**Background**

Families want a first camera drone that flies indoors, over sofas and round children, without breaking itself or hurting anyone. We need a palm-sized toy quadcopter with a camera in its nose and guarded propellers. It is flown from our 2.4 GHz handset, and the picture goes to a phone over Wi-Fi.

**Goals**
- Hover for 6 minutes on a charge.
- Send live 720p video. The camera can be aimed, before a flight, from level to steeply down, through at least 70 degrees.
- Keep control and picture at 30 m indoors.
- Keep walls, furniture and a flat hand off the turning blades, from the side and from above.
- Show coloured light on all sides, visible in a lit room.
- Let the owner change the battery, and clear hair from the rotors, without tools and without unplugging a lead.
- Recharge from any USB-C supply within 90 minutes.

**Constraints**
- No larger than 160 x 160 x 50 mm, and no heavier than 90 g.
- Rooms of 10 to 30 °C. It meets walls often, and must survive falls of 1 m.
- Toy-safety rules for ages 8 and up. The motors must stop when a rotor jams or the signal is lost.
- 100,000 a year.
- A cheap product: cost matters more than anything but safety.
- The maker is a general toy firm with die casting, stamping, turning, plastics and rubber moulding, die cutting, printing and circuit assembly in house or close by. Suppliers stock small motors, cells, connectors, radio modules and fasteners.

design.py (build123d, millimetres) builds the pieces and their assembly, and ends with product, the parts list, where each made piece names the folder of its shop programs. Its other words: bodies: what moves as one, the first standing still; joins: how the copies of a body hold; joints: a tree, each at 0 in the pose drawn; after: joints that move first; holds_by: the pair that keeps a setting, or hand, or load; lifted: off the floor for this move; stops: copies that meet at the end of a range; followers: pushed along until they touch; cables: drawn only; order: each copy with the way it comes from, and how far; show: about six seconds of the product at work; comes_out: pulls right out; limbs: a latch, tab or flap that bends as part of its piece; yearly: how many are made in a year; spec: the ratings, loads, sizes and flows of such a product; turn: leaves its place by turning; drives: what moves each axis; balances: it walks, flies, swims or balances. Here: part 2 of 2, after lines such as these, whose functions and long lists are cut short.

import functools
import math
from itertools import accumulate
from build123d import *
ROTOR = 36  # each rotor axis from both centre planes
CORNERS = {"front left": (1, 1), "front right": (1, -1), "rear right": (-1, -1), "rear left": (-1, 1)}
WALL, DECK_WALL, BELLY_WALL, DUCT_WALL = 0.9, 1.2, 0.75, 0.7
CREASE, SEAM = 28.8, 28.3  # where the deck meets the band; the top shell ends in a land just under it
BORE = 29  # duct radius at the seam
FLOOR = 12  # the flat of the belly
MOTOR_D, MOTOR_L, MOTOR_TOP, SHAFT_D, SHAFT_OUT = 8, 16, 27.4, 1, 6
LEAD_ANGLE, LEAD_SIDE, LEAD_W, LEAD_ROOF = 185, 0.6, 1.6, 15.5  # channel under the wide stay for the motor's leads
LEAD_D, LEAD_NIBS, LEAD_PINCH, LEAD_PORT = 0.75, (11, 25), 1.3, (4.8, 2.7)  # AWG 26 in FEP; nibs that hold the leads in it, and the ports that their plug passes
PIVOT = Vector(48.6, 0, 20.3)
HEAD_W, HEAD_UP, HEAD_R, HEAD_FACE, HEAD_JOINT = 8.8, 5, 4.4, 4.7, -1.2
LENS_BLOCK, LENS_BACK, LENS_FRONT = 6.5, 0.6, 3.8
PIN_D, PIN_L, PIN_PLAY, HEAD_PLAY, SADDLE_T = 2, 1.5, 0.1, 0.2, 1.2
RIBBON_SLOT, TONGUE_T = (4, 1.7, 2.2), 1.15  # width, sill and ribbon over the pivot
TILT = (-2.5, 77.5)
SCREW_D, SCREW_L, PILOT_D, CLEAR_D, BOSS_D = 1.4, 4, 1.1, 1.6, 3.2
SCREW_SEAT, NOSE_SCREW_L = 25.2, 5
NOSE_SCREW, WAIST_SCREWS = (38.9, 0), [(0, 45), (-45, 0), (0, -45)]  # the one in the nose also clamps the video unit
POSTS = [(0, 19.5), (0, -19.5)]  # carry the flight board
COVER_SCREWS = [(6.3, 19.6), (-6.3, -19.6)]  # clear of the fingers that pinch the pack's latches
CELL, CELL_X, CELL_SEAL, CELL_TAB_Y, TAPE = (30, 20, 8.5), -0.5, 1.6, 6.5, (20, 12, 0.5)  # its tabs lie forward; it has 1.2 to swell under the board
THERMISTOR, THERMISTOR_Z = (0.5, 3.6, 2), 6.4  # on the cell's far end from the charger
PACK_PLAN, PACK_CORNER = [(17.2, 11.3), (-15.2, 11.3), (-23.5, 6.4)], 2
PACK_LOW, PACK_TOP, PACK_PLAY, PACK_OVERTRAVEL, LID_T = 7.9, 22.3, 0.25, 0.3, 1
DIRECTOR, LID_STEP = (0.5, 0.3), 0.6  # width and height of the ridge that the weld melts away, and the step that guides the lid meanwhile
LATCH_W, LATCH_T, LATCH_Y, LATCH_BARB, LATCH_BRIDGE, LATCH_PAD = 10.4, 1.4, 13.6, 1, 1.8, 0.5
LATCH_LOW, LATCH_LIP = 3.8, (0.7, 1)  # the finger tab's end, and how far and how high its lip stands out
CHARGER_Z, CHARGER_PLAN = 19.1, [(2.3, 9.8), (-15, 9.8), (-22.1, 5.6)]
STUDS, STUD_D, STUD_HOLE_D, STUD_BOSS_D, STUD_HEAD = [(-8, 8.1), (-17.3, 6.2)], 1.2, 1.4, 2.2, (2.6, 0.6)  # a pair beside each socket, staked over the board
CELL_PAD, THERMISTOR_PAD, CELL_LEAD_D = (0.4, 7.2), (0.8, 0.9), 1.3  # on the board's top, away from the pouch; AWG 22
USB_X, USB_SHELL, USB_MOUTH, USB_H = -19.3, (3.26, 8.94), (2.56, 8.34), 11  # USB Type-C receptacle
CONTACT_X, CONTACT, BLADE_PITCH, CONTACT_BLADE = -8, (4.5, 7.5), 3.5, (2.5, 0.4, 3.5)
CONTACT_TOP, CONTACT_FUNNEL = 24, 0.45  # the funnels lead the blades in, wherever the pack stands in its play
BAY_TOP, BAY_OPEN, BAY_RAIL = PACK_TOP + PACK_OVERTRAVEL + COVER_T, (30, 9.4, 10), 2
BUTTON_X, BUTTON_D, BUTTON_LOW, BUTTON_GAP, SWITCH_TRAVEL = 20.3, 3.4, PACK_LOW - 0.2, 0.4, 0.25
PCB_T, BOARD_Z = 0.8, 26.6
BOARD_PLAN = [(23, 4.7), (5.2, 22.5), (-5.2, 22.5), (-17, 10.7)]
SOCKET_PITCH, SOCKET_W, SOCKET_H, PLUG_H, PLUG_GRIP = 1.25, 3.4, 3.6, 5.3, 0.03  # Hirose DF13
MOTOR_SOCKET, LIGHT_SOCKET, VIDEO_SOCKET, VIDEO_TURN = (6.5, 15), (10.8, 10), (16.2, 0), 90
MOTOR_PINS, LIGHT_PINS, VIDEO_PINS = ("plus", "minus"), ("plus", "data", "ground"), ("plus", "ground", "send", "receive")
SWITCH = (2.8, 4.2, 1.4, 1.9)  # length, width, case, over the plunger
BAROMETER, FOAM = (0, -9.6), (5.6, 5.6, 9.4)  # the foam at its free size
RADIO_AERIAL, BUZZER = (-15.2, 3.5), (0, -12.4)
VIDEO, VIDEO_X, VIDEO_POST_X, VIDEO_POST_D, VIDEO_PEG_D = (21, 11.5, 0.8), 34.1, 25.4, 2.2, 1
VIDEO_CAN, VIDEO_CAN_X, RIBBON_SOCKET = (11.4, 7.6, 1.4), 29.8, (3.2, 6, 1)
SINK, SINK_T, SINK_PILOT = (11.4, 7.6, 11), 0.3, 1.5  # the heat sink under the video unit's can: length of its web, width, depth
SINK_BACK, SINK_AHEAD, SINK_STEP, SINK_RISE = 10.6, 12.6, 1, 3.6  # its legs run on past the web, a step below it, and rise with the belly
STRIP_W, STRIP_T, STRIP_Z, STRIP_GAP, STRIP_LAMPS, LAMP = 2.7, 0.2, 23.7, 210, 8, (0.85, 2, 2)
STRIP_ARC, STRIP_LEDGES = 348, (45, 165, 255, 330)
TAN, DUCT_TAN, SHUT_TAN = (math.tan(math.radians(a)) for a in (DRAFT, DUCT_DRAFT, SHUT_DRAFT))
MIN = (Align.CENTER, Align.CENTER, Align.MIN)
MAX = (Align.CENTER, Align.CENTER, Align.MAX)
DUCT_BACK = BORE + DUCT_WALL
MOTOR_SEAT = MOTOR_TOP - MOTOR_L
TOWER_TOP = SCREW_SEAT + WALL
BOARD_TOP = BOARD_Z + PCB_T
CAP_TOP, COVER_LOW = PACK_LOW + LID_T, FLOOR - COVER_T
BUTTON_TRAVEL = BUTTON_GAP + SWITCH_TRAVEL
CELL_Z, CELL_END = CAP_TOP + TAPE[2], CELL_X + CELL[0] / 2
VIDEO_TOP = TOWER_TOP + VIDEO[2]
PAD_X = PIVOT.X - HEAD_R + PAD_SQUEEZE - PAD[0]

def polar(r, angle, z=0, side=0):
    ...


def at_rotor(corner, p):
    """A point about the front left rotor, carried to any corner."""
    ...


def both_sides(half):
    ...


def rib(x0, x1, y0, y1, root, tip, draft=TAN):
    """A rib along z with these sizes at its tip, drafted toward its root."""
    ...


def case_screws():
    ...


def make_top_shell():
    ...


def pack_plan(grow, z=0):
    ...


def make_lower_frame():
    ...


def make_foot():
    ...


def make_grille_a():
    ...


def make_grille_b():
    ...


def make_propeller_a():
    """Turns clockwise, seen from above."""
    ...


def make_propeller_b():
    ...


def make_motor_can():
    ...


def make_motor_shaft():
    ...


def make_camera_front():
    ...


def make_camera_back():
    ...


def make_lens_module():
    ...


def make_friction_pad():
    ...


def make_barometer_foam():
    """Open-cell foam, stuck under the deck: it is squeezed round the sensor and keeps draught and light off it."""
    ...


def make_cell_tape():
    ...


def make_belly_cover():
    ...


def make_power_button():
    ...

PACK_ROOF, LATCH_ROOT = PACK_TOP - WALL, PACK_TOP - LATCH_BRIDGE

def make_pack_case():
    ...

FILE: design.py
def make_pack_lid():
    """The weld melts its pointed ridge, the energy director, into the case's rim, and the lid sinks by the ridge's height to where it is drawn.

    It touches neither the charging board nor its sockets, so the horn's force goes into the seam alone."""
    director = pack_plan(-WALL / 2, CAP_TOP).wire()
    with BuildPart() as lid:
        add(extrude(pack_plan(0, CAP_TOP), LID_T, dir=(0, 0, -1), taper=3, mode=Mode.PRIVATE))
        chamfer(lid.edges().group_by(Axis.Z)[0], 0.2)
        with BuildSketch(Plane.XY.offset(CAP_TOP)):
            add(pack_plan(-WALL - 0.05))
            add(pack_plan(-2 * WALL - 0.1), mode=Mode.SUBTRACT)
        extrude(amount=LID_STEP)
        with BuildSketch(Plane.XZ):
            with Locations((PACK_PLAN[0][0] - WALL / 2, CAP_TOP)):
                Polygon((-DIRECTOR[0] / 2, 0), (DIRECTOR[0] / 2, 0), (0, DIRECTOR[1]), align=None)
        sweep(path=director)
        fence = USB_X + USB_SHELL[0] / 2 + 0.3
        add(rib(fence, fence + LID_T, -USB_SHELL[1] / 2, USB_SHELL[1] / 2, CAP_TOP, CELL_Z + CELL[2] - 1.5))  # keeps the cell's pouch off the socket
        with BuildSketch(Plane.XY.offset(PACK_LOW)):
            with Locations((USB_X, 0)):
                SlotOverall(USB_SHELL[1] + 0.3, USB_SHELL[0] + 0.3, rotation=90)
        extrude(amount=2, mode=Mode.SUBTRACT)
    return lid.part


def make_cell():
    with BuildPart() as cell:
        Box(*CELL, align=MIN)
        fillet(cell.edges().filter_by(Axis.X), 2)
        chamfer(cell.faces().sort_by(Axis.X)[0].edges() + cell.faces().sort_by(Axis.X)[-1].edges(), 0.5)
        with Locations(((CELL[0] + CELL_SEAL) / 2, 0, CELL[2] / 2)):
            Box(CELL_SEAL, CELL[1] - 4, 0.6)  # the sealed edge with the two tabs
    return cell.part


def make_cell_thermistor():
    with BuildPart() as thermistor:
        Box(*THERMISTOR, align=(Align.MIN, Align.CENTER, Align.CENTER))
    return thermistor.part


def board(plan, holes, d):
    with BuildPart() as part:
        with BuildSketch() as outline_:
            Polygon(*both_sides(plan), align=None)
            fillet(outline_.vertices(), 1)
            with Locations(*holes):
                Circle(d / 2, mode=Mode.SUBTRACT)
        extrude(amount=PCB_T, dir=(0, 0, 1))
    return part.part


def make_charging_board():
    return board(CHARGER_PLAN, both_sides(STUDS), STUD_HOLE_D)


def make_usb_socket():
    """USB Type-C, upright on its board, mouth toward -z."""
    with BuildPart() as socket:
        with BuildSketch():
            SlotOverall(USB_SHELL[1], USB_SHELL[0], rotation=90)
        extrude(amount=-USB_H)
        with BuildSketch(Plane.XY.offset(-USB_H)):
            SlotOverall(USB_MOUTH[1], USB_MOUTH[0], rotation=90)
        extrude(amount=6.2, mode=Mode.SUBTRACT)
        with Locations((0, 0, 6.2 - USB_H)):
            Box(0.7, 6.69, 4.45, align=MAX)  # the tongue
    return socket.part


def make_pack_socket():
    height = CONTACT_TOP - CHARGER_Z - PCB_T
    with BuildPart() as socket:
        Box(*CONTACT, height, align=MIN)
        chamfer(socket.edges().group_by(Axis.Z)[-1], 0.3)
        with Locations((0, 0, height)):
            with GridLocations(1, BLADE_PITCH, 1, 2):
                Box(CONTACT_BLADE[0] + 0.3, CONTACT_BLADE[1], CONTACT_BLADE[2] + 0.2, align=MAX, mode=Mode.SUBTRACT)
        chamfer([e for mouth in socket.faces().sort_by(Axis.Z)[-1].inner_wires() for e in mouth.edges()], CONTACT_FUNNEL)
    return socket.part


# ---------------------------------------------------------------- flight electronics


def make_flight_board():
    return board(BOARD_PLAN, POSTS, CLEAR_D)


def make_contact_block():
    height = BOARD_Z - CONTACT_TOP - PACK_OVERTRAVEL
    with BuildPart() as block:
        Box(*CONTACT, height, align=MAX)
        with Locations((0, 0, -height)):
            with GridLocations(1, BLADE_PITCH, 1, 2):
                Box(*CONTACT_BLADE, align=MAX)
        chamfer(block.edges().group_by(Axis.Z)[0], 0.12)
    return block.part


def plug_plan(ways, more=0):
    """A plug's section, with the rib that keys it."""
    with BuildSketch() as plan:
        Rectangle(SOCKET_PITCH * (ways - 1) + 1.9 + more, 2.1 + more)
        with Locations((0, 1.1)):
            Rectangle(0.8 + more, 0.5 + more)
    return plan.sketch


def socket(ways):
    with BuildPart() as part:
        Box(SOCKET_PITCH * (ways - 1) + 2.9, SOCKET_W, SOCKET_H, align=MIN)
        with BuildSketch(Plane.XY.offset(SOCKET_H)):
            add(plug_plan(ways))
        extrude(amount=1 - SOCKET_H, mode=Mode.SUBTRACT)
    return part.part


def plug(ways):
    with BuildPart() as part:
        with BuildSketch(Plane.XY.offset(1)):
            add(plug_plan(ways, PLUG_GRIP))
        extrude(amount=PLUG_H - 1)
        with Locations((0, 0, PLUG_H)):
            Box(SOCKET_PITCH * (ways - 1) + 2.9, 2.1 + PLUG_GRIP, 0.7, align=MAX)  # finger grip
            with GridLocations(SOCKET_PITCH, 1, ways, 1):
                Box(0.85, 1.1, 1.5, align=MAX, mode=Mode.SUBTRACT)
    return part.part


def make_switch_case():
    with BuildPart() as case:
        Box(*SWITCH[:3], align=MAX)
        with Locations((0, 0, -SWITCH[2])):
            Cylinder(0.85, 0.7 + SWITCH_TRAVEL, align=MIN, mode=Mode.SUBTRACT)
    return case.part


def make_switch_plunger():
    with BuildPart() as plunger:
        with Locations((0, 0, -SWITCH[3])):
            Cylinder(0.8, SWITCH[3] - SWITCH[2] + 0.7, align=MIN)
    return plunger.part


def make_video_unit():
    """It lies flat on the nose's screw tower, with a notch for the peg on each of its two posts."""
    with BuildPart() as unit:
        with BuildSketch():
            RectangleRounded(*VIDEO[:2], 0.6)
            with Locations(*both_sides([(VIDEO_POST_X - VIDEO_X, VIDEO[1] / 2)])):
                Circle(VIDEO_PEG_D / 2 + 0.1, mode=Mode.SUBTRACT)
            with Locations((NOSE_SCREW[0] - VIDEO_X, 0)):
                Circle(CLEAR_D / 2 + 0.1, mode=Mode.SUBTRACT)
        extrude(amount=VIDEO[2])
        with Locations((VIDEO_CAN_X - VIDEO_X, 0, 0)):
            Box(*VIDEO_CAN, align=MAX)  # screening can on the encoder and radio
        with Locations(((VIDEO[0] - RIBBON_SOCKET[0]) / 2, 0, VIDEO[2])):
            Box(*RIBBON_SOCKET, align=MIN)  # ribbon socket, its mouth forward and its latch on top
    return unit.part


def make_heat_sink():
    """A black channel of aluminium sheet whose legs hang in the air that rises from the belly's vents, astride the button's guide and the nose's tower."""
    length, width, depth = SINK
    with BuildPart() as sink:
        with BuildSketch(Plane.YZ):
            with Locations((0, -depth)):
                RectangleRounded(width, 2 * depth, 2 * SINK_T)
                RectangleRounded(width - 2 * SINK_T, 2 * (depth - SINK_T), SINK_T, mode=Mode.SUBTRACT)
        extrude(amount=SINK_AHEAD, both=True)
        with BuildSketch(Plane.XZ) as side:
            Polygon((-length / 2, 0), (-length / 2, -SINK_STEP), (-SINK_BACK, -SINK_STEP), (-SINK_BACK, -depth), (0, -depth),
                    (SINK_AHEAD, SINK_RISE - depth), (SINK_AHEAD, -SINK_STEP), (length / 2, -SINK_STEP), (length / 2, 0), align=None)
            fillet(side.vertices().filter_by_position(Axis.Y, -depth, 0, inclusive=(False, False)), SINK_T)
        extrude(amount=width, both=True, mode=Mode.INTERSECT)
        Cylinder(SINK_PILOT / 2, SINK_T, align=MAX, mode=Mode.SUBTRACT)
    return sink.part


STRIP_R = DUCT_BACK - (STRIP_Z - SEAM) * DUCT_TAN


def make_light_strip():
    """Eight lamps on a film that stands on ledges round the back of a duct's wall; its ends lie toward +x."""
    with BuildPart() as strip:
        with BuildSketch(Plane.XZ.rotated((0, 0, (360 - STRIP_ARC) / 2))):
            top = STRIP_R - STRIP_W * DUCT_TAN
            Polygon((STRIP_R, 0), (STRIP_R + STRIP_T, 0), (top + STRIP_T, STRIP_W), (top, STRIP_W), align=None)
        revolve(axis=Axis.Z, revolution_arc=STRIP_ARC)
        with Locations((0, 0, STRIP_W / 2)):
            with PolarLocations(STRIP_R + 0.1 + LAMP[0] / 2, STRIP_LAMPS, 180 / STRIP_LAMPS):
                Box(*LAMP)
    return strip.part


def tapping_screw(length):
    with BuildPart() as screw:
        with BuildSketch(Plane.XZ):
            Polygon((0, -length), (0.15, -length), (SCREW_D / 2, 1.1 - length), (SCREW_D / 2, 0), (1.35, 0), (1.35, 0.67), (0.95, 1.16), (0, 1.16), align=None)
        revolve(axis=Axis.Z)
        with Locations((0, 0, 1.16)):
            with PolarLocations(0, 2, 0, 180):
                Box(1.5, 0.35, 0.7, align=MAX, mode=Mode.SUBTRACT)
    return screw.part


# ---------------------------------------------------------------- cables


def run(d, finish, *stations):
    """A cable through stations of (place, direction), or (body, place, direction) where it isn't on the frame."""
    rows = [s if len(s) == 3 else ("frame", *s) for s in stations]
    return {"d": d, "finish": finish, "through": [[body, [round(v, 2) for v in Vector(p)], [round(v, 3) for v in Vector(way).normalized()]] for body, p, way in rows]}


def mirrored(corner, stations):
    flip = lambda v: Vector(Vector(v).X * corner[0], Vector(v).Y * corner[1], Vector(v).Z)
    return [(flip(p), flip(way)) for p, way in stations]


UP, DOWN = (0, 0, 1), (0, 0, -1)
PLUG_TOP = BOARD_TOP + PLUG_H


def socket_pin(at, pins, use, corner=(1, 1), turn=0):
    """Where the pin of that use stands. The board's pads and the ends of the leads are both placed by it."""
    return Vector(at[0] * corner[0], at[1] * corner[1]) + polar(SOCKET_PITCH * (pins.index(use) - (len(pins) - 1) / 2), turn)


def motor_leads(corner):
    """From the brush cap, under the wide stay and through the duct's wall, up to the plug. Red and white are plus."""
    colours = {"plus": "red", "minus": "blue"} if corner[0] * corner[1] > 0 else {"plus": "white", "minus": "black"}
    for use, colour in colours.items():
        x = abs(socket_pin(MOTOR_SOCKET, MOTOR_PINS, use, corner).X)
        k = (MOTOR_SOCKET[0] - x) / SOCKET_PITCH
        at = lambda r, z: at_rotor((1, 1), polar(r, LEAD_ANGLE, z, LEAD_SIDE - LEAD_D * k))
        out = polar(1, LEAD_ANGLE)
        stations = [(at(0.9, MOTOR_SEAT + 0.4), DOWN), (at(2.9, MOTOR_SEAT - 1.7), out), (at(4.9, MOTOR_SEAT + 0.6), UP), (at(7.4, LEAD_ROOF - 0.55), out),
                    (at(BORE, LEAD_ROOF - 0.55), out), (at(DUCT_BACK + 2.2, LEAD_ROOF - 0.55), out), (Vector(1.8 - k, 29, 19), (0.1, -0.6, 1)),
                    (Vector(x - 2.6, 23.8, BOARD_TOP + 2), (0.1, -0.5, 1)), (Vector(x, MOTOR_SOCKET[1] + 2.1, PLUG_TOP + 1.9), (0, -1, 0)), (Vector(x, MOTOR_SOCKET[1], PLUG_TOP - 0.3), DOWN)]
        yield run(LEAD_D, f"{colour} plastic", *mirrored(corner, stations))


def light_leads(corner):
    """From the pads at the same end of every strip, over the board's edge to the plug."""
    hand = corner[0] * corner[1]
    for use, colour in {"plus": "red", "data": "green", "ground": "black"}.items():
        x, pad = abs(socket_pin(LIGHT_SOCKET, LIGHT_PINS, use, corner).X), LIGHT_PINS.index(use)
        at = lambda r, z: at_rotor((1, 1), polar(r, STRIP_GAP + hand * (7 + 1.6 * pad), z))
        stations = [(at(STRIP_R + 0.42, STRIP_Z + STRIP_W / 2), UP), (at(STRIP_R + 0.45, BOARD_TOP + 0.6), UP),
                    (Vector(x + 0.1, LIGHT_SOCKET[1] + 4.8, PLUG_TOP - 0.7), (0.1, -0.7, 1)), (Vector(x, LIGHT_SOCKET[1] + 1.6, PLUG_TOP + 1.4), (0, -1, 0)), (Vector(x, LIGHT_SOCKET[1], PLUG_TOP - 0.3), DOWN)]
        yield run(0.5, f"{colour} plastic", *mirrored(corner, stations))


def video_leads():
    """Plus, ground and the two serial lines."""
    for use, colour in {"plus": "red", "ground": "black", "send": "yellow", "receive": "white"}.items():
        x, y, _ = socket_pin(VIDEO_SOCKET, VIDEO_PINS, use, turn=VIDEO_TURN)
        yield run(0.5, f"{colour} plastic", ((x, y, PLUG_TOP - 0.3), UP), ((x + 2, y, PLUG_TOP + 1.7), (1, 0, 0)), ((VIDEO_POST_X, y, VIDEO_TOP), DOWN))


def pack_leads():
    """Soldered to the board before it goes into the case. Their bows let the lid, with the cell on it, stand open beside the case while the studs are staked."""
    top, x = CHARGER_Z + PCB_T, CELL_END + CELL_SEAL - 0.55
    for s, colour in ((1, "red"), (-1, "black")):
        z = top + CELL_LEAD_D / 2
        yield run(CELL_LEAD_D, f"{colour} plastic", ("pack", (x, s * CELL_TAB_Y, CELL_Z + CELL[2] / 2 + 0.3), UP), ("pack", (x, s * CELL_TAB_Y, z - 4), UP), ("pack", (x - 4, s * (CELL_TAB_Y - 0.8), z), (-1, -0.45 * s, 0)),
                  ("pack", (CELL_PAD[0] + 7.2, s * (CELL_TAB_Y - 2), z), (-1, 0, 0)), ("pack", (CELL_PAD[0], s * CELL_PAD[1], z), (-1, 0.3 * s, 0)))
        x0, y, z = CELL_END + THERMISTOR[0] / 2, s * THERMISTOR_PAD[1], top + 0.2
        yield run(0.4, "yellow plastic", ("pack", (x0, y, CELL_Z + THERMISTOR_Z + THERMISTOR[2] / 2), UP), ("pack", (x0 - 2.5, y, z + 0.4), (-1, 0, 0)), ("pack", (x0 - 6, y + 1.8, z), (-1, 0, 0)),
                  ("pack", (x0 - 10, y - 1.2, z), (-1, 0, 0)), ("pack", (THERMISTOR_PAD[0], y, z), (-1, 0, 0)))


def other_leads():
    mouth = Vector(VIDEO_X + VIDEO[0] / 2, 0, VIDEO_TOP + RIBBON_SOCKET[2] / 2)
    yield run(0.2, "amber plastic", ("camera", PIVOT + (LENS_BACK, 0, RIBBON_SLOT[2]), (-1, 0, 0)), ("camera", PIVOT + (1.2 - HEAD_R, 0, RIBBON_SLOT[2] + 1.3), (-0.3, 0, 1)),
              (mouth + (3, 0, -1.4), (1, 0, 0.1)), (mouth + (4.9, 0, 0.3), UP), (mouth + (3.2, 0, 1.4), (-1, 0, -0.2)), (mouth, (-1, 0, 0)))  # camera ribbon, 3.5 wide and without a twist, drawn by its thickness
    x, y = NOSE_SCREW[0] + 3, VIDEO[1] / 2 - 2
    yield run(0.6, "grey plastic", ((x, y, VIDEO_TOP), UP), ((x - 3.5, y, VIDEO_TOP + 3.5), (-1, 0, 0)), ((x - 27, y + 2.4, VIDEO_TOP + 4), (-1, 0, 0)))  # Wi-Fi aerial
    x, y = RADIO_AERIAL
    yield run(0.6, "grey plastic", ((x, y, BOARD_TOP), UP), ((x - 3, y, BOARD_TOP + 3), (-1, 0, 0)), ((x - 28, y + 0.8, BOARD_TOP + 1.2), (-1, 0, 0)))  # quarter-wave radio aerial


if __name__ == "__main__":
    can, shaft, foot, strip, screw = make_motor_can(), make_motor_shaft(), make_foot(), make_light_strip(), tapping_screw(SCREW_L)
    grille_a, grille_b, propeller_a, propeller_b = make_grille_a(), make_grille_b(), make_propeller_a(), make_propeller_b()
    sockets, plugs = ({ways: make(ways) for ways in (2, 3, 4)} for make in (socket, plug))
    corners = list(CORNERS.values())
    rotor = lambda c, z=0, turn=0: Location((ROTOR * c[0], ROTOR * c[1], z), (0, 0, turn))
    on_board = lambda p, c=(1, 1), turn=0: Location((p[0] * c[0], p[1] * c[1], BOARD_TOP), (0, 0, turn))
    gap_angle = lambda c: math.degrees(math.atan2(c[1] * polar(1, STRIP_GAP).Y, c[0] * polar(1, STRIP_GAP).X))
    assembly = Compound(children=[
        Location() * make_lower_frame(),  # Lower frame-1
        Location() * make_top_shell(),  # Top shell-1
        Location() * make_belly_cover(),  # Belly cover-1
        *[rotor(c, 0, 90 - 90 * c[0]) * grille_a for c in corners[::2]],  # Grille A
        *[rotor(c, 0, 90 - 90 * c[0]) * grille_b for c in corners[1::2]],  # Grille B
        *[rotor(c, MOTOR_TOP) * can for c in corners],  # Motor can
        *[rotor(c, MOTOR_TOP) * shaft for c in corners],  # Motor shaft
        *[rotor(c, 0, 50) * propeller_a for c in corners[::2]],  # Propeller A
        *[rotor(c, 0, 50) * propeller_b for c in corners[1::2]],  # Propeller B
        *[rotor(c) * foot for c in corners],  # Foot
        *[rotor(c, STRIP_Z, gap_angle(c)) * strip for c in corners],  # Light strip
        Location(PIVOT) * make_camera_front(),  # Camera front-1
        Location(PIVOT) * make_camera_back(),  # Camera back-1
        Location(PIVOT) * make_lens_module(),  # Lens module-1
        Location((PAD_X, 0, PIVOT.Z), (0, 90, 0)) * make_friction_pad(),  # Friction pad-1
        Location((VIDEO_X, 0, TOWER_TOP)) * make_video_unit(),  # Video unit-1
        Location((VIDEO_CAN_X, 0, TOWER_TOP - VIDEO_CAN[2])) * make_heat_sink(),  # Heat sink-1
        Location((0, 0, BOARD_Z)) * make_flight_board(),  # Flight board-1
        on_board(BAROMETER) * make_barometer_foam(),  # Barometer foam-1
        *[on_board(MOTOR_SOCKET, c) * sockets[2] for c in corners],  # Motor socket
        *[on_board(MOTOR_SOCKET, c) * plugs[2] for c in corners],  # Motor plug
        *[on_board(LIGHT_SOCKET, c) * sockets[3] for c in corners],  # Light socket
        *[on_board(LIGHT_SOCKET, c) * plugs[3] for c in corners],  # Light plug
        on_board(VIDEO_SOCKET, turn=VIDEO_TURN) * sockets[4],  # Video socket-1
        on_board(VIDEO_SOCKET, turn=VIDEO_TURN) * plugs[4],  # Video plug-1
        Location((CONTACT_X, 0, BOARD_Z)) * make_contact_block(),  # Contact block-1
        Location((BUTTON_X, 0, BOARD_Z)) * make_switch_case(),  # Switch case-1
        Location((BUTTON_X, 0, BOARD_Z)) * make_switch_plunger(),  # Switch plunger-1
        Location((BUTTON_X, 0, 0)) * make_power_button(),  # Power button-1
        Location() * make_pack_case(),  # Pack case-1
        Location() * make_pack_lid(),  # Pack lid-1
        Location((CELL_X, 0, CAP_TOP)) * make_cell_tape(),  # Cell tape-1
        Location((CELL_X, 0, CELL_Z)) * make_cell(),  # Cell-1
        Location((CELL_END, 0, CELL_Z + THERMISTOR_Z)) * make_cell_thermistor(),  # Cell thermistor-1
        Location((0, 0, CHARGER_Z)) * make_charging_board(),  # Charging board-1
        Location((USB_X, 0, CHARGER_Z)) * make_usb_socket(),  # USB socket-1
        Location((CONTACT_X, 0, CHARGER_Z + PCB_T)) * make_pack_socket(),  # Pack socket-1
        *[Location((p.X, p.Y, SCREW_SEAT), (180, 0, 0)) * screw for p in case_screws()],  # Case screw
        Location((*NOSE_SCREW, SCREW_SEAT), (180, 0, 0)) * tapping_screw(NOSE_SCREW_L),  # Nose screw-1
        *[Location((*p, COVER_LOW), (180, 0, 0)) * screw for p in COVER_SCREWS],  # Cover screw
        *[Location((*p, BOARD_TOP)) * screw for p in POSTS],  # Board screw
    ])


def copies(name, count):
    return [f"{name}-{k + 1}" for k in range(count)]


def made(name, material, finish, **more):
    return {name: {"folder": name.lower().replace(" ", "_"), "material": material, "finish": finish, **more}}


def bought(name, what, material, finish, grams, **more):
    return {name: {"bought": what, "material": material, "finish": finish, "grams": grams, **more}}


WHITE, BLUE = "#f4f5f7 plastic", "#93cdf5 plastic"  # the white is lightly pigmented: the lamps glow through the rings' thin walls
MOTOR = "coreless motor 8 x 16, shaft 1, 3.7 V, 45000 rpm free, 2.1 A, leads AWG 26"  # two are timed for each way of turning, and told by their leads; one name for both
TACT = "tactile switch 4.2 x 2.8 x 1.9, surface mount, 1.6 N, spring return"
PROPELLERS = ["Propeller A-1", "Propeller B-1", "Propeller A-2", "Propeller B-2"]
GRILLES = [*copies("Grille A", 2), *copies("Grille B", 2)]
SOCKETS = [*copies("Motor socket", 4), *copies("Light socket", 4), "Video socket-1"]
PLUGS = [name.replace("socket", "plug") for name in SOCKETS]
ROTORS = [f"rotor {name}" for name in CORNERS]
SPIN = {joint: -x * y for joint, (x, y) in zip(ROTORS, CORNERS.values())}  # clockwise on one diagonal, anticlockwise on the other
PINCH = 8  # degrees by which the latches bend: their barbs then clear the cover by 0.35
HEAD_WAY = [[0, 0, PIN_D / 2 + 0.05], [PIN_D + SADDLE_T + 0.45, 0, -0.1], [0, 0, -25]]  # tilted down, the head's pins come up before their saddles and go back over the lips

product = {
    "name": "Mini camera quadcopter with propeller guards",
    "yearly": 100000,
    "pieces": {
        **made("Lower frame", "ABS", WHITE),
        **made("Top shell", "ABS", WHITE),
        **made("Belly cover", "ABS", WHITE),
        **made("Grille A", "PP", BLUE),
        **made("Grille B", "PP", BLUE),
        **made("Propeller A", "PP", "clear"),
        **made("Propeller B", "PP", "clear"),
        **made("Foot", "silicone", "#e4e5e7 rubber"),
        **made("Camera front", "ABS", WHITE),
        **made("Camera back", "ABS", WHITE),
        **made("Power button", "ABS", WHITE),
        **made("Pack case", "ABS", WHITE, set=True),
        **made("Pack lid", "ABS", WHITE),
        **made("Friction pad", "foam", "black foam"),
        **made("Heat sink", "aluminium 1050-H14", "black anodised aluminium"),
        **made("Barometer foam", "foam", "black foam"),
        **made("Cell tape", "foam", "grey foam"),
        **made("Flight board", "FR4", "green"),
        **made("Charging board", "FR4", "green"),
        **bought("Motor can", MOTOR, "steel, nickel plated", "nickel", 3.6),
        **bought("Motor shaft", MOTOR, "stainless steel", "steel", 0.15),
        **bought("Light strip", "addressable RGB LED strip 2.7 wide, 8 LEDs WS2812B-2020-V6 for one lithium cell, 3.7 V 0.15 A", "polyimide", "white plastic", 0.3),
        **bought("Lens module", "camera module 720p, 6.5 x 6.5, fixed focus, on its ribbon", "plastic and glass", "black plastic", 0.3),
        **bought("Video unit", "Wi-Fi video transmitter module 720p, 21 x 11.5, 3.7 V 0.3 A, with wire aerial", "FR4", "#1c4f8c plastic", 1),
        **bought("Motor socket", "DF13 header, 2 ways, 1.25 pitch, 2.5 A", "PA6", "beige plastic", 0.05),
        **bought("Motor plug", "DF13 plug, 2 ways, 1.25 pitch, 2.5 A", "PA6", "white plastic", 0.04),
        **bought("Light socket", "DF13 header, 3 ways, 1.25 pitch", "PA6", "beige plastic", 0.07),
        **bought("Light plug", "DF13 plug, 3 ways, 1.25 pitch", "PA6", "white plastic", 0.05),
        **bought("Video socket", "DF13 header, 4 ways, 1.25 pitch", "PA6", "beige plastic", 0.09),
        **bought("Video plug", "DF13 plug, 4 ways, 1.25 pitch", "PA6", "white plastic", 0.06),
        **bought("Contact block", "battery blade connector, male, 2 poles, 3.5 pitch, 10 A", "brass in PA6", "black plastic", 0.2),
        **bought("Pack socket", "battery blade connector, female with funnel entries, 2 poles, 3.5 pitch, 10 A", "phosphor bronze in PA6", "black plastic", 0.25),
        **bought("USB socket", "USB-C receptacle, upright, 6 pins, 5 V 3 A", "stainless steel", "steel", 0.6),
        **bought("Switch case", TACT, "PA6", "black plastic", 0.04),

        **bought("Switch plunger", TACT, "PA6", "black plastic", 0.01),
        **bought("Cell", "lithium polymer pouch cell 852030, 3.7 V, 480 mAh, 25 C, with tabs", "cell in aluminium foil", "aluminium", 10.4),
        **bought("Cell thermistor", "film NTC thermistor 10 k, B 3380, on leads", "polyimide", "amber plastic", 0.02),
        "Nose screw": {"bought": f"TAPPING {SCREW_D}x{NOSE_SCREW_L}"},
        **{name: {"bought": f"TAPPING {SCREW_D}x{SCREW_L}"} for name in ("Case screw", "Cover screw", "Board screw")},
    },
    "bodies": {
        "frame": ["Lower frame-1"],
        **{joint: [f"Motor shaft-{k + 1}", PROPELLERS[k]] for k, joint in enumerate(ROTORS)},
        "camera": ["Camera front-1", "Camera back-1", "Lens module-1"],
        "button": ["Power button-1"],
        "plunger": ["Switch plunger-1"],
        "pack": ["Pack case-1", "Pack lid-1", "Cell-1", "Cell tape-1", "Cell thermistor-1", "Charging board-1", "USB socket-1", "Pack socket-1"],
    },
    "joins": [
        *[[can, "Lower frame-1", "press"] for can in copies("Motor can", 4)],  # the lips of the pod also snap over the can
        *[[propeller, f"Motor shaft-{k + 1}", "press"] for k, propeller in enumerate(PROPELLERS)],
        *[[foot, "Lower frame-1", "snap"] for foot in copies("Foot", 4)],
        *[[grille, "Top shell-1", "snap"] for grille in GRILLES],
        *[[piece, "Lower frame-1", "glue"] for piece in (*copies("Light strip", 4), "Friction pad-1")],  # a drop from above at each ledge of a strip; pad, foam and tape stick by their own backs
        ["Heat sink-1", "Video unit-1", "glue"],  # thermal adhesive
        *[[piece, "Flight board-1", "solder"] for piece in (*SOCKETS, "Contact block-1", "Switch case-1")],
        *[[plug_, socket_, "press"] for plug_, socket_ in zip(PLUGS, SOCKETS)],
        ["Barometer foam-1", "Top shell-1", "glue"],
        ["Camera back-1", "Camera front-1", "glue"],  # cement on the tongues' flanks, with the back pressed home on the lens module
        ["Pack case-1", "Charging board-1", "stake"],
        ["Cell thermistor-1", "Cell-1", "glue"],
        ["Pack lid-1", "Pack case-1", "weld"],  # ultrasonic
        ["Cell tape-1", "Pack lid-1", "glue"],
        ["Cell-1", "Cell tape-1", "glue"],
        ["USB socket-1", "Charging board-1", "solder"],
        ["Pack socket-1", "Charging board-1", "solder"],
    ],
    "joints": [
        *[{"name": joint, "type": "hinge", "on": "frame", "moves": joint, "at": [ROTOR * x, ROTOR * y, MOTOR_TOP], "axis": [0, 0, 1]} for joint, (x, y) in zip(ROTORS, CORNERS.values())],
        {"name": "camera tilt", "type": "hinge", "on": "frame", "moves": "camera", "at": list(PIVOT), "axis": [0, 1, 0], "range": list(TILT), "holds_by": ["Friction pad-1", "Camera back-1"]},
        {"name": "power button", "type": "slide", "on": "frame", "moves": "button", "at": [BUTTON_X, 0, BAY_TOP], "axis": [0, 0, 1], "range": [0, BUTTON_TRAVEL]},
        {"name": "switch", "type": "slide", "on": "frame", "moves": "plunger", "at": [BUTTON_X, 0, BOARD_Z - SWITCH[2]], "axis": [0, 0, 1], "range": [0, SWITCH_TRAVEL]},
        {"name": "pack", "type": "slide", "on": "frame", "moves": "pack", "at": [0, 0, FLOOR], "axis": [0, 0, -1], "range": [0, 15], "comes_out": True, "lifted": True,
         "after": {"left latch": PINCH, "right latch": PINCH}, "holds_by": ["left latch", "Belly cover-1"]},  # the right latch holds alike
    ],
    "limbs": [{"name": name, "of": "Pack case-1", "box": [[-LATCH_W, min(s * (LATCH_Y - 0.5), s * 17), LATCH_LOW - 1], [LATCH_W, max(s * (LATCH_Y - 0.5), s * 17), LATCH_ROOT - 0.5]],
               "at": [0, s * (LATCH_Y + LATCH_T / 2), LATCH_ROOT], "axis": [-s, 0, 0], "range": [0, PINCH]} for name, s in (("left latch", 1), ("right latch", -1))],
    "stops": [
        {"joint": "camera tilt", "at": TILT[0], "between": ["Camera front-1", "Lower frame-1"]},
        {"joint": "camera tilt", "at": TILT[1], "between": ["Camera front-1", "Lower frame-1"]},
        {"joint": "power button", "at": 0, "between": ["Power button-1", "Belly cover-1"]},
        {"joint": "switch", "at": SWITCH_TRAVEL, "between": ["Switch plunger-1", "Switch case-1"]},
    ],
    "followers": [{"joint": "switch", "between": ["Switch plunger-1", "Power button-1"], "toward": -1}],
    # Direct drive: 0.79 mN m an ampere, 4.5 A stalled. At full throttle a rotor takes 2.1 A, turns 24000 rpm and lifts about 28 g; the 74 g as built hover at 19500.
    "drives": [{"joint": joint, "by": [f"Motor can-{k + 1}", f"Motor shaft-{k + 1}"], "rated": 0.0016, "peak": 0.0034, "speed": 24000 * 6, "brake": False} for k, joint in enumerate(ROTORS)],
    "balances": True,
    # Rails: VBAT 3.7 V, 9.4 A at full throttle and held to 10 A, from the cell by AWG 22 leads, its protection (two FETs that open at 16 A or more) and the blade contacts;
    #   VSW 3.7 V, 0.9 A, switched from VBAT by Q5 for lights and video; +3V0, 60 mA from U5 for processor, sensors and radio;
    #   +3V0_SW, 1 mA, switched from +3V0 by Q8 together with VSW, for the four amplifiers, so that the craft takes some 0.02 mA when it is off;
    #   VBUS 5 V, 0.45 A from the pack's USB-C socket to its charger, which watches a thermistor on the cell, by two leads.
    # Motors 1 to 4: 2.1 A each, 4.5 A stalled, Q1 to Q4 (60 A, for 3 V on the gate) with 3 A flywheel diodes, two leads each to J2 to J5. They have no brakes or encoders.
    # Light strips 1 to 4: 0.15 A each, three leads each to J6 to J9. Video unit: 0.3 A, four leads to J10; lens module by its ribbon.
    # Gyroscope and accelerometer U2, barometer U3, radio U4, buzzer BZ1 and the power switch SW1 sit on the flight board.
    # The processor reads each motor's shunt (R21 to R24) through an amplifier (U6 to U9, 0.4 V an ampere) in every pulse. It allows the peak current
    #   for 20 ms, which warms a lead by 0.2 K, and then holds a motor to the 2.5 A that its plug and AWG 26 leads bear for good,
    #   and the four together always to 9 A. A rotor that stays at its limit for 0.3 s is jammed.
    # Stop: the power button, the remote, a jammed rotor, a crash or loss of signal makes the processor drop the four gates, which resistors hold low.
    "cables": [*(c for corner in CORNERS.values() for c in (*motor_leads(corner), *light_leads(corner))), *video_leads(), *pack_leads(), *other_leads()],
    "order": [
        {"put": ["Lower frame-1"]},
        *[{"put": [f"Motor can-{k}", f"Motor shaft-{k}"], "from": UP, "travel": 28} for k in (1, 2, 3, 4)],
        {"put": copies("Light strip", 4), "from": UP, "travel": 16},
        {"put": ["Friction pad-1"], "path": [[1, 0, 0], [0, 0, 20]]},
        {"group": "camera head", "steps": [{"put": ["Camera front-1"]}, {"put": ["Lens module-1"], "from": [-1, 0, 0], "travel": 10}, {"put": ["Camera back-1"], "from": [-1, 0, 0], "travel": 6}]},
        {"put": ["@camera head"], "turn": {"at": list(PIVOT), "axis": [0, 1, 0], "angle": 70}, "path": HEAD_WAY},
        {"put": ["Belly cover-1"], "from": DOWN, "travel": 24},
        {"put": copies("Cover screw", 2), "from": DOWN, "travel": 12},
        {"put": ["Power button-1"], "from": UP, "travel": 28},
        {"group": "video", "steps": [{"put": ["Video unit-1"]}, {"put": ["Heat sink-1"], "from": DOWN, "travel": 5}]},
        {"put": ["@video"], "from": UP, "travel": 24},  # the ribbon then goes straight into its socket, in the open nose
        {"group": "flight electronics", "steps": [{"put": ["Flight board-1"]}, {"put": SOCKETS, "from": UP, "travel": 6}, {"put": ["Contact block-1"], "from": DOWN, "travel": 6},
                                                  {"put": ["Switch case-1", "Switch plunger-1"], "from": DOWN, "travel": 6}]},
        {"put": ["@flight electronics"], "from": UP, "travel": 18},
        {"put": copies("Board screw", 2), "from": UP, "travel": 15},
        {"put": PLUGS, "from": UP, "travel": 10},
        {"group": "deck", "steps": [{"put": ["Top shell-1"]}, {"put": ["Barometer foam-1"], "from": DOWN, "travel": 12}]},
        {"put": ["@deck"], "from": UP, "travel": 20},
        {"put": [*copies("Case screw", 7), "Nose screw-1"], "from": DOWN, "travel": 28},
        {"put": PROPELLERS, "from": UP, "travel": 12},
        {"put": copies("Foot", 4), "from": DOWN, "travel": 6},
        {"put": GRILLES, "from": UP, "travel": 12},
        {"group": "charger", "steps": [{"put": ["Charging board-1"]}, {"put": ["USB socket-1"], "from": DOWN, "travel": 5}, {"put": ["Pack socket-1"], "from": UP, "travel": 5}]},
        {"group": "cell on lid", "steps": [{"put": ["Pack lid-1"]}, {"put": ["Cell tape-1"], "from": UP, "travel": 12}, {"put": ["Cell-1"], "from": UP, "travel": 12},
                                           {"put": ["Cell thermistor-1"], "from": [1, 0, 0], "travel": 5}]},
        # The four leads of cell and thermistor are soldered to the loose board here. The case goes over the board and is staked to it, and the lid is shut and welded.
        {"group": "battery pack", "steps": [{"put": ["@charger"]}, {"put": ["Pack case-1"], "from": UP, "travel": 16}, {"put": ["@cell on lid"], "from": DOWN, "travel": 12}]},
        {"put": ["@battery pack"], "from": DOWN, "travel": 26},
    ],
    "show": [
        {"move": {"power button": BUTTON_TRAVEL}, "seconds": 0.3},
        {"move": {"power button": 0}, "light": True, "seconds": 0.3},
        {"move": {joint: 720 * way for joint, way in SPIN.items()}, "seconds": 1.4, "steady": True},
        {"move": {"camera tilt": 70, **{joint: 2520 * way for joint, way in SPIN.items()}}, "seconds": 2, "steady": True},
        {"move": {"camera tilt": 0, **{joint: 4320 * way for joint, way in SPIN.items()}}, "seconds": 2, "steady": True},
    ],
    "spec": {"grams": 65, "size": [141, 140, 41.4], "volts": 3.7, "watts": 17.5, "run_hours": 0.1},
}
